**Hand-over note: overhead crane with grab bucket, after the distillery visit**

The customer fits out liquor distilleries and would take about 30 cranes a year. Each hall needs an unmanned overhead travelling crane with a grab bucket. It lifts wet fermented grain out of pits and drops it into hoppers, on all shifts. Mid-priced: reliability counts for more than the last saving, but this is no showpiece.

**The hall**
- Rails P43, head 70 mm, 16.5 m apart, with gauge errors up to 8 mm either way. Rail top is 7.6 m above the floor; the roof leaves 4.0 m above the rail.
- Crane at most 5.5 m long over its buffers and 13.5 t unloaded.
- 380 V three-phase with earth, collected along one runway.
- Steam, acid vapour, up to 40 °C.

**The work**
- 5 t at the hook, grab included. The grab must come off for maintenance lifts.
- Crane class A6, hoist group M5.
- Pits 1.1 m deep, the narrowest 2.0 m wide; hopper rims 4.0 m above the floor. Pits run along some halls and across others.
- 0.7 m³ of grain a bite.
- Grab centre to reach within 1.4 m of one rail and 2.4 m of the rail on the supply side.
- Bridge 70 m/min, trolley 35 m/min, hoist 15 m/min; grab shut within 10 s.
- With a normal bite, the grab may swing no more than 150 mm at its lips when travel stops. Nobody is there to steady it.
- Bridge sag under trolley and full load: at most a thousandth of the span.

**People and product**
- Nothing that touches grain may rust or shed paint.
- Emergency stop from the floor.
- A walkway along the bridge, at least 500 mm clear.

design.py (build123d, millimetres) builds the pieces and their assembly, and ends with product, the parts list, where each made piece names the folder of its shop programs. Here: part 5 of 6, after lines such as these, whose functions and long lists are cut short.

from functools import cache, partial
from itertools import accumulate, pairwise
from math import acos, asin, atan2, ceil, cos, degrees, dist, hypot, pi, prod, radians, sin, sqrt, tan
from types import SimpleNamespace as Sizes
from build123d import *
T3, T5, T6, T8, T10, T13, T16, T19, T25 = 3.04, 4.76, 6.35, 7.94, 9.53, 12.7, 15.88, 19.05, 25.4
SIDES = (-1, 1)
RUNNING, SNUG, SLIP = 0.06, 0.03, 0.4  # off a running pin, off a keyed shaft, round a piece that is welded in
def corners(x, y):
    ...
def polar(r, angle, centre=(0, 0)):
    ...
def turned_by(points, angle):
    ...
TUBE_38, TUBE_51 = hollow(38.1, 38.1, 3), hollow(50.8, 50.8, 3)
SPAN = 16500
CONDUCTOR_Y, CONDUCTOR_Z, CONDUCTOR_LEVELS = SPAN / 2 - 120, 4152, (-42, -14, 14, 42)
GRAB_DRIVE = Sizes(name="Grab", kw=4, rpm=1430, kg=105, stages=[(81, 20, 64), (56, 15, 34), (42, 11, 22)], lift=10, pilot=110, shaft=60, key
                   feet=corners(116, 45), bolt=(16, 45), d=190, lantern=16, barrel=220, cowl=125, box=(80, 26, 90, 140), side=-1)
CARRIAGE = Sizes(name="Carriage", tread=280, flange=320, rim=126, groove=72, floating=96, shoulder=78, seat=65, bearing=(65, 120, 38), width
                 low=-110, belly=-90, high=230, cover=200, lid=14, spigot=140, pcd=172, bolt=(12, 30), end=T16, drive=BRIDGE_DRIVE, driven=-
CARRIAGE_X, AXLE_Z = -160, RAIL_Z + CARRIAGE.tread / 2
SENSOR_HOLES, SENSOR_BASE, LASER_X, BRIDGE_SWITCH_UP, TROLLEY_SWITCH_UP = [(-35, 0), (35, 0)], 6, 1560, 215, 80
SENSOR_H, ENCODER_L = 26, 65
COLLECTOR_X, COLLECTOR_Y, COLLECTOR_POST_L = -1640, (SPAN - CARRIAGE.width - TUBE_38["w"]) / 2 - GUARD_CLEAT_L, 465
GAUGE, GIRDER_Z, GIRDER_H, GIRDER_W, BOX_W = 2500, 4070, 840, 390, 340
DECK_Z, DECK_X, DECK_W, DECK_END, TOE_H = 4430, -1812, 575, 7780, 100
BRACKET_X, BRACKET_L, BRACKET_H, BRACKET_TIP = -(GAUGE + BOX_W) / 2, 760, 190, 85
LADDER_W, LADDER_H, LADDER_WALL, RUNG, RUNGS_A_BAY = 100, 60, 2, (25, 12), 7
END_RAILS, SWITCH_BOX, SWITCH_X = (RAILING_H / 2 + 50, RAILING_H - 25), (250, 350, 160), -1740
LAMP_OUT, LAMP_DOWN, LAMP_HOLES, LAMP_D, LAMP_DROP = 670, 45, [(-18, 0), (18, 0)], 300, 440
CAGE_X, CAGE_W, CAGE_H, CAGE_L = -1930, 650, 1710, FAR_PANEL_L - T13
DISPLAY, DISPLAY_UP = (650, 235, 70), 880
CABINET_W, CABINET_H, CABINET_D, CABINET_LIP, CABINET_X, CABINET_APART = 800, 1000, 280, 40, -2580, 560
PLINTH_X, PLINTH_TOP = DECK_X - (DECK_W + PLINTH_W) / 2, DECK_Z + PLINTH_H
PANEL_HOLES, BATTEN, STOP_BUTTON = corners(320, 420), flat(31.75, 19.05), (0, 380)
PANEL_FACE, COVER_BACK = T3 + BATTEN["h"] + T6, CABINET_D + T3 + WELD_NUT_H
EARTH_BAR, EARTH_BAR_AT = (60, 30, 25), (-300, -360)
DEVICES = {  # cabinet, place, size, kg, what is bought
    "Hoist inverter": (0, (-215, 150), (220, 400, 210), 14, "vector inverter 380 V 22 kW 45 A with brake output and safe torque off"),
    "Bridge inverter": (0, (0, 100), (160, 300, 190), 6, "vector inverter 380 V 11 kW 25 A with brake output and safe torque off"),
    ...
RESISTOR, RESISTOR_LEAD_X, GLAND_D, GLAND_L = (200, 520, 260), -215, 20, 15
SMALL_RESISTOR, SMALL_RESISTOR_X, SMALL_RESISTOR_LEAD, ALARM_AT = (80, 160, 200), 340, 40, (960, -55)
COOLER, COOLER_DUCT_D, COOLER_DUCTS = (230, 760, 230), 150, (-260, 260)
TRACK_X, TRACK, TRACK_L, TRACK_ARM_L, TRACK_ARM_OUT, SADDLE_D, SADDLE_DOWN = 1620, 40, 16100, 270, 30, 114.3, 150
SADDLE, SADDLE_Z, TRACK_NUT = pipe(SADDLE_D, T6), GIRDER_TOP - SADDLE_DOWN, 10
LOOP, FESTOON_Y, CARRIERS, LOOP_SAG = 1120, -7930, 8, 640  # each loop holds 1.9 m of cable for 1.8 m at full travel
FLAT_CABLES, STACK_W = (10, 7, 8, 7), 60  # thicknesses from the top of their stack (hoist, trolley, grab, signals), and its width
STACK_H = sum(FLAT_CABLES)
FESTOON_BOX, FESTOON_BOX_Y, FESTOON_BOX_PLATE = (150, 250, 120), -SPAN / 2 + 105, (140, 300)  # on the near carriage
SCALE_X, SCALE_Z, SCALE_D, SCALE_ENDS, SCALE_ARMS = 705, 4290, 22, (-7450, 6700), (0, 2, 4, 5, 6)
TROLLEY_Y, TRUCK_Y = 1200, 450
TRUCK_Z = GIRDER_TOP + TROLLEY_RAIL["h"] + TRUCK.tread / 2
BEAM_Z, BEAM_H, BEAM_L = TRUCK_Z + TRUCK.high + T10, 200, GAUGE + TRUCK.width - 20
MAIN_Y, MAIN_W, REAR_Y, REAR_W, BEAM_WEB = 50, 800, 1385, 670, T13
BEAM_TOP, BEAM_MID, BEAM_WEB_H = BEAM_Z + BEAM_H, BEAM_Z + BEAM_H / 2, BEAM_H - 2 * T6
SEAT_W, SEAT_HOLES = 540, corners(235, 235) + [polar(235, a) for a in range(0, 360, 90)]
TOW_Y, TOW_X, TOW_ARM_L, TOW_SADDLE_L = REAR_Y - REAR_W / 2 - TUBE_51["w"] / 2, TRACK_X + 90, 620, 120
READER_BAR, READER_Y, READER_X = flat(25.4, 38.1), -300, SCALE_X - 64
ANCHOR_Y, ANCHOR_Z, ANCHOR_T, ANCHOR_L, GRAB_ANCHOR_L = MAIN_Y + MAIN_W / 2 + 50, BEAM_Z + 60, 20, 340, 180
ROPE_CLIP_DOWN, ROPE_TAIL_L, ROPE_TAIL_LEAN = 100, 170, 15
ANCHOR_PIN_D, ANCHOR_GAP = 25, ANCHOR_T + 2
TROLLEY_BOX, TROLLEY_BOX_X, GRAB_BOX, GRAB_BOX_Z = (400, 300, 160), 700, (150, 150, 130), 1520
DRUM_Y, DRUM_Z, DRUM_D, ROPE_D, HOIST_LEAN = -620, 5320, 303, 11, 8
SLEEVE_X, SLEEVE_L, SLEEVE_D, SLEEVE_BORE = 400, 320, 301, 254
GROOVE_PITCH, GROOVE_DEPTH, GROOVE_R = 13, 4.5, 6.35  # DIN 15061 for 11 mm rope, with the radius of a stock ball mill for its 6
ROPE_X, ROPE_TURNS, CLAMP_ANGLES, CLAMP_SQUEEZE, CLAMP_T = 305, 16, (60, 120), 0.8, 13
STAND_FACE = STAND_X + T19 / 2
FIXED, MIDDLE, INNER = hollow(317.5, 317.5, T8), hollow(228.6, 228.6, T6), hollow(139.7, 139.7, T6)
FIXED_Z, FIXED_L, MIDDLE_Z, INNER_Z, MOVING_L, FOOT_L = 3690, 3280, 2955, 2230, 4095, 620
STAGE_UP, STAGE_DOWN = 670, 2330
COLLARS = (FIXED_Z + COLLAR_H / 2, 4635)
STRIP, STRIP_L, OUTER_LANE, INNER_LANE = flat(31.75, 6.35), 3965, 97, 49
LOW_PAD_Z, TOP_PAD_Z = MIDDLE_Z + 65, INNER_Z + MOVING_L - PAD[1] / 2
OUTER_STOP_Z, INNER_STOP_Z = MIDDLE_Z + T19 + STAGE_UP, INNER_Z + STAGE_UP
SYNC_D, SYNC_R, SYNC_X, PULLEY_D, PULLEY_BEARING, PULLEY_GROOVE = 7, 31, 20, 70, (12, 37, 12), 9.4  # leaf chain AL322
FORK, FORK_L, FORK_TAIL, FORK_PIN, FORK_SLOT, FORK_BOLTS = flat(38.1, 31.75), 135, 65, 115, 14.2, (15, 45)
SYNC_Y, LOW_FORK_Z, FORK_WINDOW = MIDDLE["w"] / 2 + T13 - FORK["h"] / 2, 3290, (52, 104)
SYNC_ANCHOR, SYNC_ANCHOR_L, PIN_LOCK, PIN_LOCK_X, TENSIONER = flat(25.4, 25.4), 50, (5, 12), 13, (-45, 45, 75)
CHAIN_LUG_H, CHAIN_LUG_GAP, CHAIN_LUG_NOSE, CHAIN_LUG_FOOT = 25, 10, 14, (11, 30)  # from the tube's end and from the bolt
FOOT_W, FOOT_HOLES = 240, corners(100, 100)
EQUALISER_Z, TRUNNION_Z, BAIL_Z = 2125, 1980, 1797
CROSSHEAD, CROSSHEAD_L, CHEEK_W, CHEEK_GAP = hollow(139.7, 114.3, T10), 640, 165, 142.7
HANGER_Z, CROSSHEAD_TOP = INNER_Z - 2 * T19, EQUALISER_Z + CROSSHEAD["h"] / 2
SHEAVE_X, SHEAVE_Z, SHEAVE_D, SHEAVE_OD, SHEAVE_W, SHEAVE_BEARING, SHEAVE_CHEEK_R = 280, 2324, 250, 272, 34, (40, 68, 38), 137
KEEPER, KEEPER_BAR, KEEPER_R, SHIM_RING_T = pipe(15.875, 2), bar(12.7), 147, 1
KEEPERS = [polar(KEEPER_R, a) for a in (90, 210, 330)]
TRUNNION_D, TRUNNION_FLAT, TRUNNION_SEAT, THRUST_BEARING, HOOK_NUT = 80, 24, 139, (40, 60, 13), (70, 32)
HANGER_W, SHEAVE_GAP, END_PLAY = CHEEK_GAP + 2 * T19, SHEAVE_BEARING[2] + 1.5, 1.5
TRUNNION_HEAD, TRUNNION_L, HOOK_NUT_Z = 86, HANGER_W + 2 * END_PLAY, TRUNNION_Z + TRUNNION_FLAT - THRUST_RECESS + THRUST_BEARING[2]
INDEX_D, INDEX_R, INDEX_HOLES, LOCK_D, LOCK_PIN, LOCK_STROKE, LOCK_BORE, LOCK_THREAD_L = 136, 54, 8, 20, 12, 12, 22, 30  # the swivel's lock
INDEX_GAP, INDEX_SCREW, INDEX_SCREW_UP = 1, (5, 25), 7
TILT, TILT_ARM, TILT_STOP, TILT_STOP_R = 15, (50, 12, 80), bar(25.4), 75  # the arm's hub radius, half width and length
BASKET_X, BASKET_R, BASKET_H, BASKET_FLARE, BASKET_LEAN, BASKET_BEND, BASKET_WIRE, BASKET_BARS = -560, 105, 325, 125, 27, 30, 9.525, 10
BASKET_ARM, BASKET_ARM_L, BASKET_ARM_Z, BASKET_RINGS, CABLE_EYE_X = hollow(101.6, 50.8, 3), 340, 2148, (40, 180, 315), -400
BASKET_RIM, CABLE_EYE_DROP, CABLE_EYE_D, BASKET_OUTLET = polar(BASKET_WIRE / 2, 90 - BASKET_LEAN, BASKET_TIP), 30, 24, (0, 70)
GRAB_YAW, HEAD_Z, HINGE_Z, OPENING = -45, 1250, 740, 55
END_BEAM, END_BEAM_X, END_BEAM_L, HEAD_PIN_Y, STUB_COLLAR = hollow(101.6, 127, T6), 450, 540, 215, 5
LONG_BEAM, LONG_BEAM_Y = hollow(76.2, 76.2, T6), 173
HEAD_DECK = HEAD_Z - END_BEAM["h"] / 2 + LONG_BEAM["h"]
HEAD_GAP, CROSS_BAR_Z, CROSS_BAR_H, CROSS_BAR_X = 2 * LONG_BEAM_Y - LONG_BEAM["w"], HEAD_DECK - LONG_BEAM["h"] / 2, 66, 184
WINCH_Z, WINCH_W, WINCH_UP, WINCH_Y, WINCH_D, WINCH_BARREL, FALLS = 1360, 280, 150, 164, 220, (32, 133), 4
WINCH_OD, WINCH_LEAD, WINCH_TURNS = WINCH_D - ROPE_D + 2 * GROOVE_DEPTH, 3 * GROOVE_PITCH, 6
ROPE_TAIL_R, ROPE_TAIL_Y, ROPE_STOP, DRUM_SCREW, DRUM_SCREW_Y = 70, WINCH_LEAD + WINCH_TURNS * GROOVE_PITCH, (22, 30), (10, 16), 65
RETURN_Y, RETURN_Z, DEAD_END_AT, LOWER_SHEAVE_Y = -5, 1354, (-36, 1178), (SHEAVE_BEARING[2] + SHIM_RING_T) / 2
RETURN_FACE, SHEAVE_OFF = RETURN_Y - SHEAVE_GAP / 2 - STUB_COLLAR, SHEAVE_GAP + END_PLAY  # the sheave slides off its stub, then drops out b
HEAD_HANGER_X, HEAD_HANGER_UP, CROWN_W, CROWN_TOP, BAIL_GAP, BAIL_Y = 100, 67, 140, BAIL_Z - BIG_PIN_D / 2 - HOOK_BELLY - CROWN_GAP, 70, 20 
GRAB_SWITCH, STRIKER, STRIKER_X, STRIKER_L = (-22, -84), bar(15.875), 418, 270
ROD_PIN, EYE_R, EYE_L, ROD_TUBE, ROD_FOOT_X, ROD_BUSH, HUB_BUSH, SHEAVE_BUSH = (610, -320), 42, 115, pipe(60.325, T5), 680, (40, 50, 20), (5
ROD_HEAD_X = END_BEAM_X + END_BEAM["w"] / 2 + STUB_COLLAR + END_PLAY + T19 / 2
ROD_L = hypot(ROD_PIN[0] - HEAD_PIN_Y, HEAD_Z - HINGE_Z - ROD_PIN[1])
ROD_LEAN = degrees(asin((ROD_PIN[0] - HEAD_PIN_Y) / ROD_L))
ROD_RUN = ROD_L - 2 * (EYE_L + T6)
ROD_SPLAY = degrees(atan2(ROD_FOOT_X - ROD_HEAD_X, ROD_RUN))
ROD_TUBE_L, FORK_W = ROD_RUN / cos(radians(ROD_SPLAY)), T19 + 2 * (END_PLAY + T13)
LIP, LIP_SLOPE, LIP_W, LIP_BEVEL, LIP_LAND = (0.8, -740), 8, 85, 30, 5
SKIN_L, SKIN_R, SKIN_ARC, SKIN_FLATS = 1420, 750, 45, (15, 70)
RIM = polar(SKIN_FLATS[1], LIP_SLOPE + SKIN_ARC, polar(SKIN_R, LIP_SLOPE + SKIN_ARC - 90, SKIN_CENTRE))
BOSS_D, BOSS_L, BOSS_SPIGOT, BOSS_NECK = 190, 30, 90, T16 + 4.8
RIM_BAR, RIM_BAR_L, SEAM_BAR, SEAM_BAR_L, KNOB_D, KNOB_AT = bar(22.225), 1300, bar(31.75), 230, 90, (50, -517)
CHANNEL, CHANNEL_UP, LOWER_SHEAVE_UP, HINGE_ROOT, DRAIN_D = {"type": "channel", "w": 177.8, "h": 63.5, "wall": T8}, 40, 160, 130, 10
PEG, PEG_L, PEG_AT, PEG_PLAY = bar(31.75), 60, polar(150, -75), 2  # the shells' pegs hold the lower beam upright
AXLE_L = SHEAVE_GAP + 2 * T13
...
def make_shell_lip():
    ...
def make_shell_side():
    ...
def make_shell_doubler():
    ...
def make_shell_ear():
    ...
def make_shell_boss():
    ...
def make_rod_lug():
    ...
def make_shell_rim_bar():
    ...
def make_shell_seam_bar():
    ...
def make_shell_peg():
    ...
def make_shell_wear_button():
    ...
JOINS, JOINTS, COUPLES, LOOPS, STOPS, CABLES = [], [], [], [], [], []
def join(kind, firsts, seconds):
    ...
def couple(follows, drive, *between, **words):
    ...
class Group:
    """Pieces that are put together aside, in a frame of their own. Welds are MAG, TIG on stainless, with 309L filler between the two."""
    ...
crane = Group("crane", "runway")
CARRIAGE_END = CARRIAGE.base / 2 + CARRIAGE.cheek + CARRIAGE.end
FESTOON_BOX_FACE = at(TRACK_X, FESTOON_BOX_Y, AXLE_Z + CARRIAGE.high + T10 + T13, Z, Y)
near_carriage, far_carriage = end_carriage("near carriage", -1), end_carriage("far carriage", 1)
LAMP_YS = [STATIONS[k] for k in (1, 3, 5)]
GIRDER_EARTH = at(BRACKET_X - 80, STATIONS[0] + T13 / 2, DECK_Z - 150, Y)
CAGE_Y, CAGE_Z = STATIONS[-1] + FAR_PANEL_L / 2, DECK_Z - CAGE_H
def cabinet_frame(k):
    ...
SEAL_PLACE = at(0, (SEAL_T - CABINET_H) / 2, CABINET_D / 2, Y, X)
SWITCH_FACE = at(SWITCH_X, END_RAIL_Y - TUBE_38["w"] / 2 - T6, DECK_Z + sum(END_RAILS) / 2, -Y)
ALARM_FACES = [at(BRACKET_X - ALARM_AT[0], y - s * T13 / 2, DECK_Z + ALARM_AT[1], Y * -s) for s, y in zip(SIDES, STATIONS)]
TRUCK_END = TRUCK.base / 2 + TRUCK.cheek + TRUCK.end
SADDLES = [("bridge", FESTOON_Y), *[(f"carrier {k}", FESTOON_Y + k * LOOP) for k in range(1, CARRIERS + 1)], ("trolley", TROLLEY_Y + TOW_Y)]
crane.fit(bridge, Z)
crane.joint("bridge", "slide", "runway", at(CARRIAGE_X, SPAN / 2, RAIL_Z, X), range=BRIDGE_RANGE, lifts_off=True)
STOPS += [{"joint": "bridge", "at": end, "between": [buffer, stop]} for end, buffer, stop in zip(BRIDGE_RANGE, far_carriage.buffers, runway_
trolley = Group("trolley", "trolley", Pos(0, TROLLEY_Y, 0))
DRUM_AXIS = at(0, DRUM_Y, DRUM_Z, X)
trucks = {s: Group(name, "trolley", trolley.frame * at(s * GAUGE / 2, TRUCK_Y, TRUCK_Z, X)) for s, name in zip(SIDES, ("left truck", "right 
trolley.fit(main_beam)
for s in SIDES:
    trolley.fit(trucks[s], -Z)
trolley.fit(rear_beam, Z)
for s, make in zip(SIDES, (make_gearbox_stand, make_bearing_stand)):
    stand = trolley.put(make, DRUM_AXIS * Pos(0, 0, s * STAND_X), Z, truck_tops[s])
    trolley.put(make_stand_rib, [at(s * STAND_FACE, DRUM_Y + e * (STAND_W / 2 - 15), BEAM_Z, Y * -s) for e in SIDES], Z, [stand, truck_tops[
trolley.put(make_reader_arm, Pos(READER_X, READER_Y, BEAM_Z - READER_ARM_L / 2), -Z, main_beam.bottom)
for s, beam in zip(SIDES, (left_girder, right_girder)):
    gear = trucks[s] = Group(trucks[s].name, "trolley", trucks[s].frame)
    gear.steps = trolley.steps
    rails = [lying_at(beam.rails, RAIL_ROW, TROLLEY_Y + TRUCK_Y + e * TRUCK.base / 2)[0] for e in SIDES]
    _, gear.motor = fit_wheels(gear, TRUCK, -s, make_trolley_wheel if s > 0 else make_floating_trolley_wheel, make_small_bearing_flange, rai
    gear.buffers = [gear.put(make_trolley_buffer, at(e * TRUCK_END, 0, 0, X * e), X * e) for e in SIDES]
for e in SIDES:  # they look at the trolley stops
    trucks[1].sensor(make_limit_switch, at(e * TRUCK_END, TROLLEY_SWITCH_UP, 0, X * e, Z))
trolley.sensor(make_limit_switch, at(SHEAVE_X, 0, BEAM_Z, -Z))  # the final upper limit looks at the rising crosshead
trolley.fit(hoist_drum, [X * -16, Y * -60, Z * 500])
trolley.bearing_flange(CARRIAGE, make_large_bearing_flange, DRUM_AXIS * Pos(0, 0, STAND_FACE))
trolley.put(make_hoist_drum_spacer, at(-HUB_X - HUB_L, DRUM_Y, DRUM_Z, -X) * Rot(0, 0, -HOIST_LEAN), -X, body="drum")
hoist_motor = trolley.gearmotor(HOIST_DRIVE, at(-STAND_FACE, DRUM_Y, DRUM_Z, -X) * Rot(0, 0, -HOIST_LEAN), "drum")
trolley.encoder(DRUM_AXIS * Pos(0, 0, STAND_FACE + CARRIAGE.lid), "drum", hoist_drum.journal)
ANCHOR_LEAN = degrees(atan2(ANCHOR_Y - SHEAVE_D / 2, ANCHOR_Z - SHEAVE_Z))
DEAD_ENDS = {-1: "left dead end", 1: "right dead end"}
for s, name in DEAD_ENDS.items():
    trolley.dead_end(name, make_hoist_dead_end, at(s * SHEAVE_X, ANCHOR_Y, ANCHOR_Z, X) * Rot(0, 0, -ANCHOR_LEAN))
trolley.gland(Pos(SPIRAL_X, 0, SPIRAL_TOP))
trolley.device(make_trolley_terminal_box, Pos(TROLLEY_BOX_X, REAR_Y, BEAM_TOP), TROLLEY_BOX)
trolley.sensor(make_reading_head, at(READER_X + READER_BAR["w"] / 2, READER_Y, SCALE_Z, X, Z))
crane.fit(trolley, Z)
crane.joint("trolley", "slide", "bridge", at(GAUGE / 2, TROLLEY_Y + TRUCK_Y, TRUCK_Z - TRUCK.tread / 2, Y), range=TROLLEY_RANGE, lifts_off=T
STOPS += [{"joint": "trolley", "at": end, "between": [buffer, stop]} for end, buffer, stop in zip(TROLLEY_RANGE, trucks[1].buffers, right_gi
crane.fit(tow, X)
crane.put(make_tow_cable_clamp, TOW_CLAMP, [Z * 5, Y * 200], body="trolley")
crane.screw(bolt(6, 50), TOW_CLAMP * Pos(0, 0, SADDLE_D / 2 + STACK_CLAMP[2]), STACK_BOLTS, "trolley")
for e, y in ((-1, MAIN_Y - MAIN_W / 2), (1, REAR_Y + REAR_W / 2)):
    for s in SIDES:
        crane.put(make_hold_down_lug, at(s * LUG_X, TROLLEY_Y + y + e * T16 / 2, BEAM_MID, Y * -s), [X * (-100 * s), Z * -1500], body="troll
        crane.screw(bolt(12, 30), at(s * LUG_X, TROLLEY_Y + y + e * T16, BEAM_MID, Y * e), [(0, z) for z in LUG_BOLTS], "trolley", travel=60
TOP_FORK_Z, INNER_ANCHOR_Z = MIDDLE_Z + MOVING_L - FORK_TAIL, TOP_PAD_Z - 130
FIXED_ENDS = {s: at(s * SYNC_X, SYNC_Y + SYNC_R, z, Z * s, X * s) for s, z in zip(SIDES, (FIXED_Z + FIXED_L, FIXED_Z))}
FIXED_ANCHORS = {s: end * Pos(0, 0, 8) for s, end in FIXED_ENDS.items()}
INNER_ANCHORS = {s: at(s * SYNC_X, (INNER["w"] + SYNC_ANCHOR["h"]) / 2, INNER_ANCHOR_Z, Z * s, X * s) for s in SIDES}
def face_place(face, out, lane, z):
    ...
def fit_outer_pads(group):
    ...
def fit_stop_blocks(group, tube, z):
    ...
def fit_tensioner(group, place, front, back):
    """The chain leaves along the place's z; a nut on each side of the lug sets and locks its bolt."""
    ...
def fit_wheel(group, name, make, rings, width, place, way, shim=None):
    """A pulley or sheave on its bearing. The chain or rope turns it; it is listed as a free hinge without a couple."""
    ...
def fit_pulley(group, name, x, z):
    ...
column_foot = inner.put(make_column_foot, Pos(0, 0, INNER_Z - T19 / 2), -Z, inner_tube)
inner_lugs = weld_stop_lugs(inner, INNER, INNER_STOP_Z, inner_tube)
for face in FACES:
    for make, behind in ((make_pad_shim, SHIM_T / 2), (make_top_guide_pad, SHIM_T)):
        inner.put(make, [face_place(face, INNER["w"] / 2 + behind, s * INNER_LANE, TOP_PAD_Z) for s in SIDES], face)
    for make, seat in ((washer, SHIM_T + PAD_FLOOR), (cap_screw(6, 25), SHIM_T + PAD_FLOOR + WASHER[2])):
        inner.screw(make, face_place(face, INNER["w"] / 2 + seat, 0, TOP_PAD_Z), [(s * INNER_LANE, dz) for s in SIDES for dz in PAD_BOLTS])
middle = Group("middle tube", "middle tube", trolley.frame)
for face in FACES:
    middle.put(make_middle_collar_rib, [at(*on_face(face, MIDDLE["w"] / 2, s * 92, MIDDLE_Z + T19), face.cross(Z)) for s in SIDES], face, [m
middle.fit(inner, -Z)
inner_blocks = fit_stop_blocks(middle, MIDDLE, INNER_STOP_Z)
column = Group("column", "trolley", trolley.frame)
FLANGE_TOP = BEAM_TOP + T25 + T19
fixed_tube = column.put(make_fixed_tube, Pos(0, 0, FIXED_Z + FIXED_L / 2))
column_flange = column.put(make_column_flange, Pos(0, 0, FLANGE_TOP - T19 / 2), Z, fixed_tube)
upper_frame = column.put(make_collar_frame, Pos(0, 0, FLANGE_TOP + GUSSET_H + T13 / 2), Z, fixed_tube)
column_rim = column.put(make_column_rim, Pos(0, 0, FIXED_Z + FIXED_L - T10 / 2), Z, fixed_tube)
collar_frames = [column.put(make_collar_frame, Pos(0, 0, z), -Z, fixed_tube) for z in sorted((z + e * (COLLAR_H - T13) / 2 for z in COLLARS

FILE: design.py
for face in FACES:
    column.put(make_column_gusset, [at(*on_face(face, FIXED["w"] / 2, s * 120, FLANGE_TOP), face.cross(Z)) for s in SIDES], face, [fixed_tube, column_flange, upper_frame])
    column.put(make_pad_carrier, [face_place(face, (FIXED["w"] + T19) / 2, s * OUTER_LANE, z) for s in SIDES for z in COLLARS], face, fixed_tube)
for s, frame in zip(SIDES, (column_rim, collar_frames[-1])):
    column.put(make_chain_lug, FIXED_ENDS[s] * at(way=-X, across=Y), Z * -s, frame)
column.fit(middle, -Z)
fit_outer_pads(column)
fit_stop_blocks(column, FIXED, OUTER_STOP_Z)
fit_pulley(column, "upper pulley", SYNC_X, TOP_FORK_Z)
for s in SIDES:
    fit_tensioner(column, FIXED_ANCHORS[s], FIXED_ENDS[s] * Pos(0, 0, -CHAIN_LUG_GAP), FIXED_ENDS[s] * at(0, 0, -CHAIN_LUG_H, -Z))
crane.fit(column, Z)
crane.screw(bolt(20, 40), trolley.frame * Pos(0, 0, FLANGE_TOP), SEAT_HOLES, "trolley")

HOIST_RANGE = [-2 * STAGE_DOWN, 2 * STAGE_UP]
# The inner tube slides in the middle one; its travel is counted from the trolley
trolley.joint("hoist", "slide", "trolley", Pos(0, 0, LOW_PAD_Z), "inner tube", range=HOIST_RANGE)
trolley.joint("middle tube", "slide", "trolley", Pos(0, 0, COLLARS[0]), range=[-STAGE_DOWN, STAGE_UP])
trolley.joint("drum", "hinge", "trolley", DRUM_AXIS)
couple("middle tube", "hoist", ratio=0.5, cable=True)
couple("drum", "hoist", ratio=720 / (pi * DRUM_D), cable=True)
STOPS += [{"joint": "hoist", "at": end, "between": [copy, inner_blocks[0]]} for end, copy in zip(HOIST_RANGE, (inner_lugs[0], column_foot))]


# ---------------------------------------------------------------- hook block
def fit_sheave(group, name, make, place, way=Z):
    fit_wheel(group, name, make, SHEAVE_RINGS, SHEAVE_BEARING[2], place, way)


crosshead = Group("crosshead", "crosshead", trolley.frame)
BASKET_Z, CABLE_EYE_Z = BASKET_ARM_Z + BASKET_ARM["h"] / 2 + T6, BASKET_ARM_Z - BASKET_ARM["h"] / 2 - CABLE_EYE_DROP
crosshead_beam = crosshead.put(make_crosshead_beam, at(0, 0, EQUALISER_Z, X))
caps = [crosshead.put(make_crosshead_cap, at(s * (CROSSHEAD_L + T6) / 2, 0, EQUALISER_Z, X), X * s, crosshead_beam) for s in SIDES]
crosshead.put(make_sheave_cheek, [at(s * SHEAVE_X + e * (SHEAVE_GAP + T13) / 2, 0, SHEAVE_Z, X) for s, e in corners(1, 1)], Z, crosshead_beam)
basket_arm = crosshead.put(make_basket_arm, at(-(CROSSHEAD_L + BASKET_ARM_L) / 2 - T6, 0, BASKET_ARM_Z, X), -X, caps[0])
crosshead.put(make_cable_eye, at(CABLE_EYE_X, 0, CABLE_EYE_Z, X), -Z, basket_arm)
basket_base = crosshead.put(make_basket_base, Pos(BASKET_X, 0, BASKET_Z - T6 / 2), Z, basket_arm)
basket_bars = crosshead.put(make_basket_bar, [Pos(BASKET_X, 0, BASKET_Z) * place for place in PolarLocations(BASKET_R, BASKET_BARS, 180 / BASKET_BARS).local_locations], Z, basket_base)
for z in BASKET_RINGS:
    crosshead.put(make_basket_ring, Pos(BASKET_X, 0, BASKET_Z + z), Z, basket_bars)
crosshead.put(make_basket_rim, Pos(BASKET_X, 0, BASKET_Z + BASKET_RIM[1]), Z, basket_bars)
crosshead.put(make_cable_grommet, at(CABLE_EYE_X, 0, CABLE_EYE_Z, X), -X)
crosshead.gland(Pos(BASKET_X, 0, BASKET_Z) * Pos(BASKET_OUTLET))
for s, name in zip(SIDES, ("left sheave", "right sheave")):
    axis = at(s * SHEAVE_X, 0, SHEAVE_Z, X * s)
    fit_sheave(crosshead, name, make_sheave, axis)
    crosshead.pin(make_sheave_axle, make_small_pin_cap, axis, AXLE_L)
    for p in KEEPERS:
        crosshead.put(make_keeper_sleeve, axis * Pos(p), ((axis * Pos(p)).position - axis.position).normalized())
    crosshead.screw(bolt(10, 80), axis * at(0, 0, -AXLE_L / 2, -Z, -X), KEEPERS)
    crosshead.screw(lock_nut, axis * Pos(0, 0, AXLE_L / 2), KEEPERS)

hook_block = Group("hook block", "inner tube", trolley.frame)
GRAB_TURN = Rot(0, 0, GRAB_YAW)
hanger_plate = hook_block.put(make_hanger_plate, Pos(0, 0, HANGER_Z + T19 / 2))
hanger_cheeks = hook_block.put(make_hanger_cheek, [at(0, s * (CHEEK_GAP + T19) / 2, TRUNNION_Z, Y) for s in SIDES], -Z, hanger_plate)
TRUNNION, TILT_STOP_ANGLE = at(0, 0, TRUNNION_Z, Y), TILT + degrees(asin((TILT_ARM[1] + TILT_STOP["d"] / 2) / TILT_STOP_R))
tilt_stops = hook_block.put(make_tilt_stop, [TRUNNION * Pos(*polar(TILT_STOP_R, 90 + s * TILT_STOP_ANGLE), (HANGER_W + T16) / 2) for s in SIDES], Y, hanger_cheeks[1])
hook_block.fit(crosshead, -Z)
hook_block.pin(make_equaliser_pin, make_large_pin_cap, at(0, 0, EQUALISER_Z, Y), HANGER_W)
hook_block.put(make_hook_trunnion, TRUNNION * Pos(0, 0, -TRUNNION_L / 2), -Y, body="trunnion")
tilt_arm = hook_block.put(make_tilt_arm, TRUNNION * Pos(0, 0, (TRUNNION_L + T13) / 2), Y, body="trunnion")
hook_block.cap(make_large_pin_cap, TRUNNION * Pos(0, 0, TRUNNION_L / 2 + T13), "trunnion")
hook_block.step([hook_block.copy(make_thrust_housing_ring, Pos(0, 0, HOOK_NUT_Z - THRUST_BEARING[2]), "trunnion"),
                 hook_block.copy(make_thrust_shaft_ring, Pos(0, 0, HOOK_NUT_Z - THRUST_BEARING[2] / 2), "hook")], [Z * 10, X * 200])
index_plate = hook_block.put(make_index_plate, GRAB_TURN * Pos(0, 0, TRUNNION_Z + TRUNNION_FLAT + INDEX_GAP + T25 / 2), [Z * 20, X * 200], body="hook")
hook_block.put(make_hook_nut, GRAB_TURN * Pos(0, 0, HOOK_NUT_Z), [Z * 20, X * 200], body="hook")
LOCK = Pos(0, INDEX_R, TRUNNION_Z + TRUNNION_FLAT)
swivel_lock = [hook_block.copy(make_swivel_lock_body, LOCK, "trunnion"), hook_block.copy(make_swivel_lock_pin, LOCK, "swivel lock")]
hook_block.step(swivel_lock, -Z)
hook = hook_block.put(make_hook, GRAB_TURN * at(0, 0, BAIL_Z, X), -Z, body="hook")
hook_block.screw(set_screw(*INDEX_SCREW), GRAB_TURN * Pos(0, 0, TRUNNION_Z + TRUNNION_FLAT + INDEX_GAP + T25 / 2) * INDEX_SCREW_SEAT, body="hook")
crane.fit(hook_block, -Z)
crane.screw(bolt(16, 60), trolley.frame * at(0, 0, HANGER_Z, -Z), FOOT_HOLES, "inner tube")
crane.screw(nut(16), trolley.frame * Pos(0, 0, INNER_Z), FOOT_HOLES, "inner tube")
CORNER = hypot(FOOT_W / 2, HANGER_Z - EQUALISER_Z)
ROCK = degrees(acos(CROSSHEAD["h"] / 2 / CORNER) - asin(FOOT_W / 2 / CORNER))
trolley.joint("equaliser", "hinge", "inner tube", at(0, 0, EQUALISER_Z, Y), "crosshead", range=[-ROCK, ROCK], holds_by="load")
trolley.joint("hook tilt", "hinge", "inner tube", at(0, 0, TRUNNION_Z, Y), "trunnion", range=[-TILT, TILT], holds_by="load")
STOPS += [{"joint": "hook tilt", "at": s * TILT, "between": [tilt_arm, stop]} for s, stop in zip(SIDES, tilt_stops)]
trolley.joint("swivel lock", "slide", "trunnion", LOCK * at(way=-Z), range=[0, LOCK_STROKE], holds_by=swivel_lock)
trolley.joint("hook swivel", "hinge", "trunnion", Pos(0, 0, TRUNNION_Z), "hook", holds_by=[swivel_lock[1], index_plate], after={"swivel lock": LOCK_STROKE})

# ---------------------------------------------------------------- grab
grab = Group("grab", "grab head", trolley.frame * GRAB_TURN * Pos(0, -BAIL_Y))
GRAB_ANCHOR_LEAN = degrees(atan2(DEAD_END_AT[0] + LOWER_SHEAVE_Y, DEAD_END_AT[1] - HINGE_Z - LOWER_SHEAVE_UP))
GRAB_ANCHOR, WINCH, RETURN = at(-SHEAVE_D / 2, *DEAD_END_AT, -X) * Rot(0, 0, GRAB_ANCHOR_LEAN), at(0, 0, WINCH_Z, Y), at(0, RETURN_Y, RETURN_Z, Y)

GRAB_BOX_FACE = at(-HEAD_HANGER_X - T13, 0, GRAB_BOX_Z, -X, Z)
GRAB_SOCKET = GRAB_BOX_FACE * at(GRAB_BOX[0] / 2, 0, GRAB_BOX[2] / 2, X)
long_beams = []
for s in SIDES:
    long_beams.append(grab.put(make_head_long_beam, at(0, s * LONG_BEAM_Y, HEAD_DECK - LONG_BEAM["h"] / 2, X), Y * s))
    if s < 0:
        end_beams = [grab.put(make_head_end_beam, at(e * END_BEAM_X, 0, HEAD_Z, Y), X * e) for e in SIDES]
join("weld", long_beams, end_beams)
for e, beam in zip(SIDES, end_beams):
    grab.put(make_head_pin, [at(e * (END_BEAM_X + END_BEAM["w"] / 2), s * HEAD_PIN_Y, HEAD_Z, X * e) for s in SIDES], X * e, beam)
    grab.put(make_head_beam_cap, [at(e * END_BEAM_X, s * (END_BEAM_L + T6) / 2, HEAD_Z, Y) for s in SIDES], Z, beam)
anchor_bars = grab.put(make_head_anchor_bar, [at((e * (ANCHOR_GAP + T13) - SHEAVE_D) / 2, 0, CROSS_BAR_Z, X) for e in SIDES], -Z, long_beams)
cross_bar = grab.put(make_head_cross_bar, at(CROSS_BAR_X, 0, CROSS_BAR_Z, X), -Z, long_beams)
return_stand = grab.put(make_return_stand, at(0, RETURN_FACE - T25 / 2, RETURN_Z, -Y), Z, [anchor_bars[1], cross_bar])
grab.put(make_return_pin, at(0, RETURN_FACE, RETURN_Z, Y), Y, return_stand)
winch_plates = [grab.put(make, WINCH * Pos(0, 0, s * (WINCH_Y - T16 / 2)), Z, beam) for s, make, beam in zip(SIDES, (make_winch_front_plate, make_winch_drive_plate), long_beams)]
hangers = grab.put(make_head_hanger, [at(e * (HEAD_HANGER_X + T13 / 2), 0, WINCH_Z, X) for e in SIDES], Z, winch_plates)
crown = grab.put(make_head_crown, Pos(0, BAIL_Y, CROWN_TOP - T25 / 2), Z, hangers)
grab.put(make_bail_lug, [at(e * (BAIL_GAP + T16) / 2, BAIL_Y, BAIL_Z, X) for e in SIDES], Z, crown)
grab.dead_end("grab dead end", make_grab_dead_end, GRAB_ANCHOR)
fit_sheave(grab, "return sheave", make_closing_sheave, RETURN, [Y * SHEAVE_OFF, X * 21 - Z * 28, X * 13 - Z * 33, X * 5 - Z * 35, Z * -350])
grab.cap(make_small_pin_cap, RETURN * Pos(0, 0, SHEAVE_GAP / 2))
closing_drum = grab.put(make_closing_drum, WINCH, [Z * -30, X * 22, Z * -350], body="closing drum")
grab.put(make_closing_drum_spacer, WINCH * Pos(0, 0, WINCH_BARREL[1]), Y, body="closing drum")
grab_motor = grab.gearmotor(GRAB_DRIVE, WINCH * Pos(0, 0, WINCH_Y), "closing drum")
for way, tip in DRUM_SCREWS:
    grab.screw(set_screw(*DRUM_SCREW), WINCH * at(*(way * (tip + DRUM_SCREW[1]) + Z * DRUM_SCREW_Y), way), body="closing drum")
join("linked", grab.put(make_closing_rope, WINCH, body="closing drum", in_place="wound"), closing_drum)
grab.device(make_grab_terminal_box, GRAB_BOX_FACE, GRAB_BOX)
join("clamp", grab.put(make_grab_plug, GRAB_SOCKET, Z), f"{make_grab_terminal_box.piece}-1")
for e in SIDES:  # they look down: one at the lower beam, for open, and one at its striker, for shut
    grab.sensor(make_limit_switch, at(e * END_BEAM_X + GRAB_SWITCH[0], GRAB_SWITCH[1], HEAD_Z - END_BEAM["h"] / 2, -Z, Y))

jaws = Group("jaws", "lower beam", grab.frame * Pos(0, 0, HINGE_Z))
channels = [jaws.put(make_beam_channel, at(0, -CHANNEL_GAP / 2, CHANNEL_UP, X, Z))]
inner_plates = jaws.put(make_beam_inner_plate, [at(e * (LOWER_BEAM_END - HINGE_ROOT + T6 / 2), 0, CHANNEL_UP, X) for e in SIDES], Y)
channels.append(jaws.put(make_beam_channel, at(0, CHANNEL_GAP / 2, CHANNEL_UP, -X, Z), Y))
join("weld", inner_plates, channels)
for e, channel in zip(SIDES, channels):
    beam_end_plate = jaws.put(make_beam_end_plate, at(e * (LOWER_BEAM_END - T13 / 2), 0, 0, X), X * e, channels)
    jaws.put(make_beam_sheave_cheek, at(0, e * (CHANNEL_GAP - T13) / 2, LOWER_SHEAVE_UP, Y), Z, channel)
LOWER_AXLE = at(0, 0, LOWER_SHEAVE_UP, Y)
jaws.put(make_beam_keeper_bar, [LOWER_AXLE * Pos(polar(KEEPER_R - 2, angle)) for angle in (200, 270, 340)], -Z, channels)
jaws.put(make_limit_striker, Pos(STRIKER_X, GRAB_SWITCH[1], CHANNEL_UP + (CHANNEL["w"] + STRIKER_L) / 2), Z, channels[0])
for s, name in zip(SIDES, ("closing sheave", "second closing sheave")):
    axis = LOWER_AXLE * Pos(0, 0, s * LOWER_SHEAVE_Y)
    unit = Group(name, name, jaws.frame * axis)
    bushed = unit.put(make_bushed_closing_sheave, Pos())
    join("press", unit.put(make_sheave_bush, Pos(0, 0, -SHEAVE_BUSH[2] / 2), Z), bushed)
    jaws.fit(unit, Z)
    jaws.joint(name, "hinge", jaws.body, axis)
jaws.put(sheave_shim, LOWER_AXLE * Pos(0, 0, -SHIM_RING_T / 2), Z)
jaws.pin(make_beam_sheave_axle, make_small_pin_cap, LOWER_AXLE, CHANNEL_GAP)


def shell(name, s):
    """Its ear lies outside at one end and inside at the other, so both shells are alike."""
    group = Group(name, name, jaws.frame * at(way=X * s))
    skin = group.put(make_shell_skin, Pos())
    up, half = Vector(polar(1, LIP_SLOPE + 90)), SKIN_L / 2
    group.lip = group.put(make_shell_lip, at(*(Vector(LIP) + up * T13 / 2), up, up.cross(Z)), -X, skin)
    group.digs = [skin, group.lip]
    for e in SIDES:
        group.put(make_rod_lug, [Pos(0, 0, e * ROD_FOOT_X + k * (FORK_W - T13) / 2) for k in SIDES], Y, skin)
    group.put(make_shell_rim_bar, Pos(*polar(RIM_BAR["d"] / 2, LIP_SLOPE + SKIN_ARC, polar(T5 / 2, LIP_SLOPE + SKIN_ARC + 90, RIM))), Y, skin)
    bosses = []
    for e in SIDES:
        side = group.put(make_shell_side, Pos(0, 0, e * (half + T5 / 2)), Z * e, [skin, group.lip])
        doubler = group.put(make_shell_doubler, Pos(0, 0, e * (half + T5 + T6 / 2)), Z * e, side)
        seat = half if e > 0 else -half - T5 - T6
        ear = group.put(make_shell_ear, Pos(0, 0, seat - T16 / 2), Y, side if e > 0 else doubler)
        bosses.append((group.put(make_shell_boss, at(0, 0, seat - T16, -Z), -Z, ear), seat - T16 - BOSS_L))
        group.peg = group.put(make_shell_peg, Pos(*PEG_AT, (seat - T16 if e > 0 else -half) - e * PEG_L / 2), Z * -e, ear if e > 0 else side)
        if e < 0:
            group.put(make_shell_seam_bar, at(SEAM_BAR["d"] / 2 + 3, -235 - SEAM_BAR_L / 2, seat - SEAM_BAR["d"] / 2, Y), -Z, doubler)
            group.put(make_shell_wear_button, Pos(*KNOB_AT, seat - T19 / 2), -Z, doubler)
    for boss, z in bosses:
        join("press", group.put(make_hinge_bush, Pos(0, 0, z + 0.3), -Z), boss)
    group.joint(name, "hinge", "lower beam", range=[0, OPENING])
    return group


def tie_rod(e, s):
    """The two rods of a shell turn about the same two lines, so they move as one body."""
    side = "near" if s < 0 else "far"
    group = Group(f"{side} {'left' if e < 0 else 'right'} rod", f"{side} rods", grab.frame)
    down = Vector(0, s * sin(radians(ROD_LEAN)), -cos(radians(ROD_LEAN)))
    head, foot = Vector(e * ROD_HEAD_X, s * HEAD_PIN_Y, HEAD_Z), Vector(e * ROD_FOOT_X, s * ROD_PIN[0], HINGE_Z + ROD_PIN[1])
    along = (down * ROD_RUN + X * (foot.X - head.X)).normalized()
    tube = group.put(make_rod_tube, at(*((head + foot) / 2), along, X * (e * cos(radians(ROD_SPLAY))) - down * sin(radians(ROD_SPLAY))))
    eyes = []
    for centre, way, make, place in ((head, -down, make_near_segment_eye if s < 0 else make_far_segment_eye, at(*head, X * s)), (foot, down, make_rod_foot_eye, at(*foot, X, -down))):
        end = group.put(make_rod_end_disc, at(*(centre - way * (EYE_L + T6 / 2)), way), way, tube)
        eyes.append(group.put(make, place, way, end))
    for centre, copy in zip((head, foot), eyes):
        join("press", group.put(make_rod_bush, at(*centre, X) * Pos(0, 0, -ROD_BUSH[2] / 2), X), copy)
    group.head, group.foot, group.segment = at(*head, X * e), at(*foot, X * e), eyes[0]
    return group


shells = {s: shell(name, s) for s, name in zip(SIDES, ("near shell", "far shell"))}
for s in SIDES:
    jaws.fit(shells[s], Y * s)
for e in SIDES:
    head = at(e * HINGE_END, 0, 0, X * -e)
    hinge_pin = Group(f"{'left' if e < 0 else 'right'} hinge pin", jaws.body, jaws.frame * head)
    hinge_pin.put(make_hinge_washer, Pos(0, 0, T16 / 2), Z, hinge_pin.put(make_hinge_pin, Pos()))
    jaws.fit(hinge_pin, X * e)
    jaws.cap(make_small_pin_cap, head * Pos(0, 0, HINGE_PIN_L))
rods = {(e, s): tie_rod(e, s) for e, s in corners(1, 1)}
for (e, s), group in rods.items():
    grab.fit(group, X * e)
    grab.cap(make_small_pin_cap, group.head * Pos(0, 0, T19 / 2 + END_PLAY))
grab.fit(jaws, -Z)
for (e, s), group in rods.items():
    grab.pin(make_rod_pin, make_small_pin_cap, group.foot, FORK_W, shells[s].name)
for s in SIDES:
    group = rods[1, s]
    grab.joint(group.body, "hinge", "grab head", at(*group.head.position, X * s))
    LOOPS.append({"between": [group.body, shells[s].name], "at": grab.point(group.foot.position), "axis": grab.way(X)})
crane.fit(grab, -Z)
BAIL = grab.frame * at(0, BAIL_Y, BAIL_Z, X)
crane.pin(make_bail_pin, make_large_pin_cap, BAIL, BAIL_GAP + 2 * T16, "grab head")

OPEN_PIN = turned_by([ROD_PIN], OPENING)[0]
JAW_STROKE = HINGE_Z - (HEAD_Z - sqrt(ROD_L ** 2 - (OPEN_PIN[0] - HEAD_PIN_Y) ** 2) - OPEN_PIN[1])
# The bail swings freely in the hook; 15 degrees is its working range and has no stop
crane.joint("bail tilt", "hinge", "hook", BAIL, "grab head", range=[-TILT, TILT], holds_by="load", lifts_off=True)
# The lower beam has no slideway: the meshing segments of the rods keep it on this line, and the rope and the shells' pegs upright
jaws.joint("jaws", "slide", "grab head", moves="lower beam", range=[-JAW_STROKE, 0])
STOPS.append({"joint": "jaws", "at": -JAW_STROKE, "between": [shells[1].peg, beam_end_plate]})
grab.joint("closing drum", "hinge", "grab head", WINCH)
couple("closing drum", "jaws", ratio=-360 * FALLS / (pi * WINCH_D), cable=True)


# ================================================================ electrics
# Rail 1: 380 V three-phase, 80 A. Conductor line, collector, fuse switch beside it, main breaker with door handle, main contactor, fuses, four inverters.
# Rail 2: 380 V, 3 x 6 A. Branch breakers behind the main breaker: floodlights (1.2 A), cabinet coolers (2 x 2 A), power supply.
# Rail 3: 24 V, 10 A. Power supply, for controller, safety relay, stop receiver, load amplifier, radio, display, horn and sensors.
# Earth: the line's fourth bar goes to an earth bar in each cabinet, on to covers and girder, and by a core of each motor cable to trolley and grab.
# Each inverter brakes into a resistor of its own on a cabinet roof.
# The controller's fieldbus and the safety relay's safe-torque-off line each loop through all four inverters.
# The inverters lose 3% of 33 kW at 60% duty, 0.6 kW; the shut cabinet's air conditioner takes out 0.8 kW.
# Each festoon cable is round from its cabinet to the festoon box, and a screened flat cable with the same cores from there to the trolley box.
# Hoist motor 36 A (54 A peak), brake and encoder: hoist inverter, festoon cable 1 (4 x 10 mm2 and pairs), trolley box.
# Trolley motors 2 x 2.7 A, brakes and encoders: trolley inverter, festoon cable 2, trolley box.
# Grab motor 8.5 A, brake and encoder: grab inverter, festoon cable 3, trolley box, spiral cable, slack lead, plug, grab box.
# Bridge motors 2 x 8.5 A, brakes and encoders: bridge inverter, one cable to each along the cable ladder.
# Load cells, drum encoder, reading head, trolley, hoist and grab limit switches: festoon cable 4, the controller's terminals; the cells go on to the load amplifier.
# The controller stops hoisting at 5.5 t, closing at 12 kN in the rope at the drum (10 kN at its load cell) or at the limit switch, and opening when the rope goes slack.
# It ramps bridge and trolley at 0.25 m/s2 at most, for which the trolley's driven wheels need a friction of 0.1.
# Wheel encoders, distance lasers and bridge limit switches: controller, one bus cable to each carriage. Horn and beacon: a relay of the controller.
# Both stop buttons and the stop receiver, whose transmitters are on the hall's floor, lie in the safety relay's loop.
# It drops the contactor and the inverters' safe torque off, and all brakes close.
def cable(d, *route, finish="black rubber", start=None):
    """A cable along corners, rounded to four diameters. A body's name in the route holds for the corners after it."""
    corners_on = []
    for item in route:
        if isinstance(item, str):
            body = item
        else:
            corners_on.append((body, Vector(item)))
    through = []
    for k, (body, p) in enumerate(corners_on):
        ways = [(b - a).normalized() for (_, a), (_, b) in zip(corners_on[max(k - 1, 0):k + 1], corners_on[max(k, 1):k + 2])]
        back = 4 * d * tan(radians(ways[0].get_angle(ways[-1])) / 2)
        through += [(body, p - ways[0] * back, ways[0]), (body, p + ways[1] * back, ways[1])] if back > 1 else [(body, p, ways[0])]
    lay(d, through, finish)


def lay(d, through, finish="black rubber"):
    CABLES.append({"d": d, "finish": finish, "through": [[body, [round(c, 2) for c in p], [round(c, 4) for c in way]] for body, p, way in through]})


def wrap(body, place, r, start, end):
    """A rope's way round a wheel that lies in the plane of the place."""
    points = []
    for k in range(5):
        angle = start + (end - start) * k / 4
        here = place * Rot(0, 0, angle) * Pos(r, 0, 0)
        points.append((body, here.position, Plane(here).y_dir * (1 if end > start else -1)))
    return points


def rope(d, first, turn, last, wound=()):
    """Straight from an anchor or a drum to the wheels, round them, and straight to the other anchor."""
    a, b = Vector(first[1]), Vector(last[1])
    lay(d, [*wound, (first[0], a, (turn[0][1] - a).normalized()), *turn, (last[0], b, (b - turn[-1][1]).normalized())], "steel")


on_trolley, on_grab = trolley.point, grab.point


def on_dead_end(s, down, back=0):
    return (trolley.frame * at(s * SHEAVE_X, ANCHOR_Y, ANCHOR_Z, X) * Rot(0, 0, -ANCHOR_LEAN) * Pos(back, -down, 0)).position


# ropes, and leaf chains drawn round; the bights lie in the crosshead's sheaves and are listed on the inner tube that carries it
for s in SIDES:
    rope(ROPE_D, ("trolley", on_trolley(s * (ROPE_X - GROOVE_PITCH), *polar((SLEEVE_D + ROPE_D) / 2, 7, (DRUM_Y, DRUM_Z)))),
         wrap("inner tube", trolley.frame * at(s * SHEAVE_X, 0, SHEAVE_Z, X), SHEAVE_D / 2, 187, 360 - ANCHOR_LEAN), (DEAD_ENDS[s], on_dead_end(s, ANCHOR_L + ROPE_CLIP_DOWN)),
         wrap("drum", trolley.frame * DRUM_AXIS * Pos(0, 0, s * (ROPE_X - GROOVE_PITCH)), (SLEEVE_D + ROPE_D) / 2, 60, 7)[:1])
    rope(SYNC_D, ("trolley", on_trolley(FIXED_ANCHORS[s].position + Z * s * TENSIONER[2])),
         wrap("middle tube", trolley.frame * at(s * SYNC_X, SYNC_Y, (TOP_FORK_Z if s > 0 else LOW_FORK_Z) + FORK_PIN, X), SYNC_R, 0, 180 * s),
         ("inner tube", on_trolley(INNER_ANCHORS[s].position + Z * s * TENSIONER[2])))
reeving = [point for body, y, z, start, end in (("lower beam", LOWER_SHEAVE_Y, HINGE_Z + LOWER_SHEAVE_UP, 0, -180), ("grab head", RETURN_Y, RETURN_Z, 180, 0),
                                                ("lower beam", -LOWER_SHEAVE_Y, HINGE_Z + LOWER_SHEAVE_UP, 0, -180))
           for point in wrap(body, grab.frame * at(0, y, z, -Y), SHEAVE_D / 2, start, end)]
rope(ROPE_D, ("grab head", on_grab((WINCH_OD + ROPE_D) / 2, WINCH_LEAD, WINCH_Z)), reeving, ("grab dead end", on_grab((GRAB_ANCHOR * Pos(0, -GRAB_ANCHOR_L)).position)),
     wrap("closing drum", grab.frame * at(0, WINCH_LEAD, WINCH_Z, -Y), (WINCH_OD + ROPE_D) / 2, 30, 0)[:1])


def terminal(device, side, across=0, out=0, height=50):
    """A point on the upper (side 1) or lower face of a device, or out from it."""
    where, (x, y), size, _, _ = DEVICES[device]
    return (cabinet_frame(where) * Pos(x + across, y + side * (size[1] / 2 + out), PANEL_FACE + height)).position


def down_and_out(device, across, height=50):
    """From a device to over the slot in the cabinet's base."""
    top, slot = terminal(device, -1, across, 0, height), CABINET_X + CABINET_D / 2
    return [top, Vector(top.X, top.Y, PLINTH_TOP + 300), Vector(slot, top.Y, PLINTH_TOP + 130)] if abs(top.X - slot) > 20 else [top]


def under_plinth(route, down, x):
    """On through the slot to a level below the deck, and across to x."""
    return [*route, Vector(route[-1].X, route[-1].Y, DECK_Z - down), Vector(x, route[-1].Y, DECK_Z - down)]


def between_cabinets(d, down, first, second, **words):
    x = CABINET_X + CABINET_D + 90
    cable(d, "bridge", *under_plinth(first, down, x), *under_plinth(second, down, x)[::-1], **words)


def cable_entries(cabinet):
    """Diameter and place of each cable that passes the cabinet's base."""
    seal = Plane(cabinet_frame(cabinet) * SEAL_PLACE)
    for lead in CABLES:
        points = [seal.to_local_coords(Vector(p)) for _, p, _ in lead["through"]]
        for a, b in zip(points, points[1:]):
            if a.Z * b.Z < 0 and abs(a.X) < CABINET_W / 2 and abs(a.Y) < CABINET_D / 2:
                yield lead["d"] - SLIP, [(round(a.X, 1), round(a.Y, 1))]


def in_ladder(d, lane, y):
    """A point of a cable that lies on the rungs; its lane is counted from the girder's web."""
    return Vector(BRACKET_X - lane, y, DECK_Z + RUNG[1] + d / 2 + 0.2)


def along_walkway(d, device, across, lane, y, height=50):
    """From a device up into the cable ladder, and along it to y."""
    route = under_plinth(down_and_out(device, across, height), 220, BRACKET_X - lane)
    return ["bridge", *route, in_ladder(d, lane, route[-1].Y), in_ladder(d, lane, y)]


def in_cabinet(k, *points):
    return [(cabinet_frame(k) * Pos(*p)).position for p in points]


def link(d, a, a_across, b, b_across, side=1, out=70, height=50):
    """Between two devices that stand in one row."""
    start, end = terminal(a, side, a_across, 0, height), terminal(b, side, b_across, 0, height)
    z = (max if side > 0 else min)(start.Z, end.Z) + side * out
    cable(d, "bridge", start, (start.X, start.Y, z), (end.X, end.Y, z), end)


def drop(d, a, a_across, b, b_across):
    """From a device to one in the row below."""
    cable(d, "bridge", terminal(a, -1, a_across), terminal(a, -1, a_across, 45), terminal(b, 1, b_across, 45), terminal(b, 1, b_across))


# supply and cabinet wiring
switch_in, switch_out = [(SWITCH_FACE * Pos(s * 45, -SWITCH_BOX[1] / 2, SWITCH_BOX[2] / 2)).position for s in SIDES]
cable(24, "bridge", (COLLECTOR_X - TUBE_38["w"] / 2 - 10, COLLECTOR_Y, CONDUCTOR_Z), (switch_in.X, COLLECTOR_Y, CONDUCTOR_Z), (switch_in.X, COLLECTOR_Y, switch_in.Z - 400), switch_in - Z * 200, switch_in)
route = along_walkway(24, "Main breaker", 30, 17.5, switch_out.Y, 96)
cable(24, *route, (route[-1].X, switch_out.Y, switch_out.Z - 270), switch_out - Z * 270, switch_out)
link(18, "Main breaker", -5, "Main contactor", 0, out=90)
link(10, "Main breaker", 35, "Branch breakers", 30, out=110)
drop(6, "Power supply", 0, "Branch breakers", -35)
link(5, "Power supply", 20, "Radio", 0)
between_cabinets(24, 20, down_and_out("Main contactor", 0, 128), down_and_out("Inverter fuses", -225, 96))
for d, inverter, across, fuse in ((18, "Hoist inverter", -60, -235), (12, "Bridge inverter", -40, -20), (8, "Trolley inverter", -30, 140), (8, "Grab inverter", -35, 240)):
    drop(d, inverter, across, "Inverter fuses", fuse)
drop(5, "Main contactor", -10, "Safety relay", -10)
drop(5, "Power supply", -20, "Controller", 90)
drop(5, "Power supply", 20, "Load amplifier", -10)
drop(5, "Radio", 0, "Controller", 115)
link(5, "Safety relay", 10, "Controller", -110, out=40)
link(5, "Load amplifier", -15, "Controller", 120, -1, 40)
between_cabinets(8, 50, down_and_out("Controller", 100), down_and_out("Hoist inverter", 10, 115))
between_cabinets(5, 65, down_and_out("Safety relay", -20), down_and_out("Hoist inverter", 25, 115))
for a, b in pairwise(("Hoist inverter", "Bridge inverter", "Trolley inverter", "Grab inverter")):
    for d, height in ((8, 25), (5, 50)):  # fieldbus, safe torque off
        link(d, a, 25, b, -25, out=45, height=height)
for face, device, across, back in zip(ALARM_FACES, ("Controller", "Safety relay"), (-120, 19), (60, 80)):
    end = (face * Pos(0, 0, SENSOR_H)).position - X * 24
    route = under_plinth(down_and_out(device, across), DECK_Z - end.Z, CABINET_X + back)
    cable(5, "bridge", *route, (route[-1].X, end.Y, end.Z), end)
buttons = [cabinet_frame(k) * Pos(*STOP_BUTTON, COVER_BACK + T3 - 45) for k in (0, 1)]
stop_loop = [[(b * Pos(dx, -11, 10)).position, (b * Pos(dx, -720, 10)).position, (b * Pos(dx + 25, -820, -95)).position] for b, dx in zip(buttons, (0, 3))]
between_cabinets(5, 80, *stop_loop)
cable(5, "bridge", (buttons[1] * Pos(-11, 0, 10)).position, (buttons[1] * Pos(-255, 0, 10)).position, terminal("Safety relay", -1, -15, 60, 225), terminal("Safety relay", -1, -15, 60),
      terminal("Safety relay", -1, -15))
resistors = [(cabinet_frame(k) * Pos(RESISTOR_LEAD_X, CABINET_H / 2 + T3 - GLAND_L, CABINET_D / 2)).position for k in (0, 1)]
cable(12, "bridge", terminal("Hoist inverter", 1, 0, 0, CABINET_D / 2 - PANEL_FACE), resistors[0])
between_cabinets(9, 95, [resistors[1], *in_cabinet(1, (RESISTOR_LEAD_X, 450, 140), (-190, 380, 200), (-190, -250, 200), (-190, -380, 140))], down_and_out("Bridge inverter", 0, 115))
for s, inverter in zip(SIDES, ("Trolley inverter", "Grab inverter")):
    x, z = s * SMALL_RESISTOR_X, CABINET_D / 2 + SMALL_RESISTOR_LEAD
    cable(7, "bridge", terminal(inverter, 1, 0, 0, z - PANEL_FACE), *in_cabinet(0, (DEVICES[inverter][1][0], 430, z), (x, 430, z), (x, CABINET_H / 2 + T3 - GLAND_L, z)))
mid, duct = CABINET_D / 2, (CABINET_W / 2, COOLER_DUCTS[0], CABINET_D / 2)
cable(7, "bridge", terminal("Branch breakers", -1, 40), *in_cabinet(1, (315, -170, PANEL_FACE + 50), (315, duct[1], mid), duct))
between_cabinets(7, 110, down_and_out("Branch breakers", -52), in_cabinet(0, duct, (258, duct[1], mid)))
GREEN_YELLOW = "#7fae2a plastic"
earth, (x, y), face = partial(cable, 7, "bridge", finish=GREEN_YELLOW), EARTH_BAR_AT, PANEL_FACE + EARTH_BAR[2] - 2
earth(terminal("Main breaker", -1, -45, 0, 96), *in_cabinet(1, (-125, 90, PANEL_FACE + 96), (x - 15, 60, 110), (x - 15, y, 110), (x - 15, y, face)))
between_cabinets(7, 125, *[in_cabinet(k, (x + 15, y, face), (x + 15, y, 100), (-225 + 12 * k, y - 30, mid + 20)) for k in (0, 1)], finish=GREEN_YELLOW)
for k in (0, 1):
    earth(*in_cabinet(k, (x, y, face), (x, y, 90), (x - 30, y - 90, 170), (x, y, 240), (x, y, COVER_BACK - 14)))
earth(*in_cabinet(0, (x - 15, y, face), (x - 15, y, 80), (-110, y - 20, 80), (-110, y - 70, mid), (-110, -765, mid)), *[(GIRDER_EARTH * Pos(0, 0, out)).position for out in (150, 14)])

# bridge drives, sensors, lamps and display
for s, carriage in zip(SIDES, (near_carriage, far_carriage)):
    lead = carriage.motor.lead
    route = along_walkway(14, "Bridge inverter", 45 * s, 68, lead.Y, 115)
    cable(14, *route, (route[-1].X, lead.Y, lead.Z), lead, carriage.motor.gland)
    top, inner_side, lane = CARRIAGE.high + T10 + 20, s * (CARRIAGE.width / 2 + CARRIAGE.lid + 45), 12 * s
    switches = {(e, z): [carriage.point(e * (CARRIAGE_END + 16), y, z) for y in (top, BRIDGE_SWITCH_UP + 15)] for e, z in corners(1, lane)}
    route = along_walkway(7, "Controller", 30 * s - 70, 54.5 if s > 0 else 95.5, s * (DECK_END + 80))
    corner = Vector(route[-1].X - 80, s * (DECK_END + 200), AXLE_Z + top)
    cable(7, *route, corner, (corner.X, s * SPAN / 2 - lane, corner.Z), *switches[-1, lane])
    for e in SIDES:
        cable(7, "bridge", carriage.point(LASER_X + 24 * e, top, -lane), *switches[e, -lane])
    axle = CARRIAGE.base / 2
    x = axle if s > 0 else TRACK_X - CARRIAGE_X + FESTOON_BOX_PLATE[1] / 2 + 15  # the near encoder's cable goes round the festoon box
    back = [] if s > 0 else [(x, top / 2, inner_side), (axle, top / 2, inner_side)]
    cable(7, "bridge", *[carriage.point(*p) for p in ((LASER_X + 24, top, lane), (x, top, lane), (x, top, inner_side), *back, (axle, 25, inner_side))])
LAMP_BOX_X, LAMP_BOX_Z, LAMP_LANE = BRACKET_X - LAMP_OUT + 65, DECK_Z - LAMP_DOWN - LAMP_DROP + 240, 35.5
route = along_walkway(9, "Branch breakers", -27, LAMP_LANE, 0)[:-1]
for y in LAMP_YS:  # from lamp to lamp
    feed, onward = [[in_ladder(9, LAMP_LANE, y - off), (BRACKET_X - LAMP_LANE, y - off, LAMP_BOX_Z), (LAMP_BOX_X, y - off, LAMP_BOX_Z)] for off in (35, 24)]
    cable(9, *route, *feed)
    route = ["bridge", *onward[::-1]]
route = along_walkway(8, "Controller", 40, 45.5, CAGE_Y - CAGE_L / 2 - DISPLAY[2] / 2)
cable(8, *route, (route[-1].X, route[-1].Y, CAGE_Z + DISPLAY_UP), (CAGE_X + DISPLAY[0] / 2, route[-1].Y, CAGE_Z + DISPLAY_UP))

# festoon: round cables over the near carriage to the festoon box, then one stack of flat cables in loops from saddle to saddle
# Behind the tow saddle each flat cable takes a quarter turn, and they enter the trolley box side by side.
BOX_Z, BOX_LEFT, BOX_FRONT = BEAM_TOP + 30, TROLLEY_BOX_X - TROLLEY_BOX[0] / 2, REAR_Y - TROLLEY_BOX[1] / 2
FESTOON_CABLES = ((22, "Hoist inverter", 60, 115, 16.5), (14, "Trolley inverter", 0, 115, 35.5), (16, "Grab inverter", -30, 115, 51.5), (14, "Controller", -70, 50, 83.5))
for k, ((d, device, across, height, lane), t) in enumerate(zip(FESTOON_CABLES, FLAT_CABLES)):
    x, y, z = TRACK_X, FESTOON_BOX_Y - 23 * k, FESTOON_BOX_FACE.position.Z + 30
    route, gland = along_walkway(d, device, across, lane, -DECK_END - 50, height), Vector(x - FESTOON_BOX[1] / 2, y, z) + Vector(0, 23, 50) * (k % 2)
    cable(d, *route, (route[-1].X - 50, -DECK_END - 200, z), (route[-1].X - 50, y, z), (gland.X - 400, y, z), gland - X * 200, gland)
    r = SADDLE_D / 2 + sum(FLAT_CABLES[k:]) - t / 2
    up = r - (SADDLE_D + STACK_H) / 2
    z = FESTOON_BOX_FACE.position.Z + FESTOON_BOX[2] / 2 + up
    cable(t, "bridge", (x, FESTOON_BOX_Y + FESTOON_BOX[0] / 2, z), (x, FESTOON_Y - r, z), (x, FESTOON_Y - r, SADDLE_Z))
    loops = []
    for (body, here), (_, following) in zip(SADDLES, SADDLES[1:]):
        loops += [*wrap(body, at(x, here, SADDLE_Z, X), r, 160, 20), (body, Vector(x, (here + following) / 2, SADDLE_Z - LOOP_SAG + up), Y)]
    feed = CABLES.pop()["through"]
    rise, z = REAR_Y + (STACK_W + 10) * (k - (len(FLAT_CABLES) - 1) / 2), SADDLE_Z - 220 + up
    cable(t, "trolley", *[on_trolley(*p) for p in ((x, TOW_Y + r, SADDLE_Z), (x, TOW_Y + r, z), (TOW_X, rise, z), (TOW_X, rise, BOX_Z), (BOX_LEFT + TROLLEY_BOX[0], rise, BOX_Z))])
    lay(t, [*feed, *loops, *wrap("trolley", at(x, SADDLES[-1][1], SADDLE_Z, X), r, 160, 20), *CABLES.pop()["through"]])

# on the trolley
lead = hoist_motor.lead
cable(22, "trolley", on_trolley(BOX_LEFT, REAR_Y, BOX_Z), on_trolley(lead.X, REAR_Y, BOX_Z), on_trolley(lead.X, -300, BOX_Z), on_trolley(lead.X, -300, lead.Z + 60), lead + Vector(0, 200, 60),
      lead, hoist_motor.gland)
for s in SIDES:
    motor, gap, x = trucks[s].motor, REAR_Y - REAR_W / 2 - 110, TROLLEY_BOX_X + 60 * s
    across = [on_trolley(x, gap, BEAM_Z - 20), on_trolley(motor.lead.X, gap, BEAM_Z - 20)] if s < 0 else []
    x = x if s < 0 else motor.lead.X
    cable(11, "trolley", on_trolley(x, BOX_FRONT, BOX_Z), on_trolley(x, gap, BOX_Z), *across, on_trolley(motor.lead.X, gap, motor.lead.Z), motor.lead, motor.gland)
    cell = on_dead_end(s, ANCHOR_L - 115, 140)
    cable(6, "trolley", on_trolley(BOX_LEFT, REAR_Y - 80 - 20 * s, BOX_Z), on_trolley(cell.X, REAR_Y - 80 - 20 * s, BOX_Z), (cell.X, cell.Y, BOX_Z), cell, on_dead_end(s, ANCHOR_L - 115, 24))
x, z, (front, rear) = GAUGE / 2, TRUCK_Z + TROLLEY_SWITCH_UP, [TRUCK_Y + e * (TRUCK_END + 18) for e in SIDES]
cable(6, "trolley", *[on_trolley(*p) for p in ((TROLLEY_BOX_X + 160, BOX_FRONT + TROLLEY_BOX[1], BOX_Z), (TROLLEY_BOX_X + 160, rear, BOX_Z), (x - 120, rear, BOX_Z), (x - 120, rear, z), (x - 24, rear, z))])
cable(6, "trolley", *[on_trolley(x + out, y, z) for out, y in ((24, rear), (115, rear), (115, front), (24, front))])
x, y, z = BOX_LEFT + 60, MAIN_Y + MAIN_W / 2 + 15, BEAM_Z - 18
cable(6, "trolley", *[on_trolley(*p) for p in ((x, BOX_FRONT, BOX_Z), (x, y, BOX_Z), (x, y, z), (x, 0, z), (SHEAVE_X + 24, 0, z))])
x = STAND_FACE + CARRIAGE.lid + 45
cable(7, "trolley", *[on_trolley(*p) for p in ((TROLLEY_BOX_X + 140, BOX_FRONT, BOX_Z), (TROLLEY_BOX_X + 140, 0, BOX_Z), (x, -300, BOX_Z), (x, DRUM_Y + 180, BOX_Z), (x, DRUM_Y + 25, DRUM_Z))])
y = MAIN_Y - MAIN_W / 2 - 10
cable(6, "trolley", *[on_trolley(READER_X + 26, *p) for p in ((BOX_FRONT, BOX_Z), (y, BOX_Z), (y, SCALE_Z), (READER_Y - 18, SCALE_Z))])
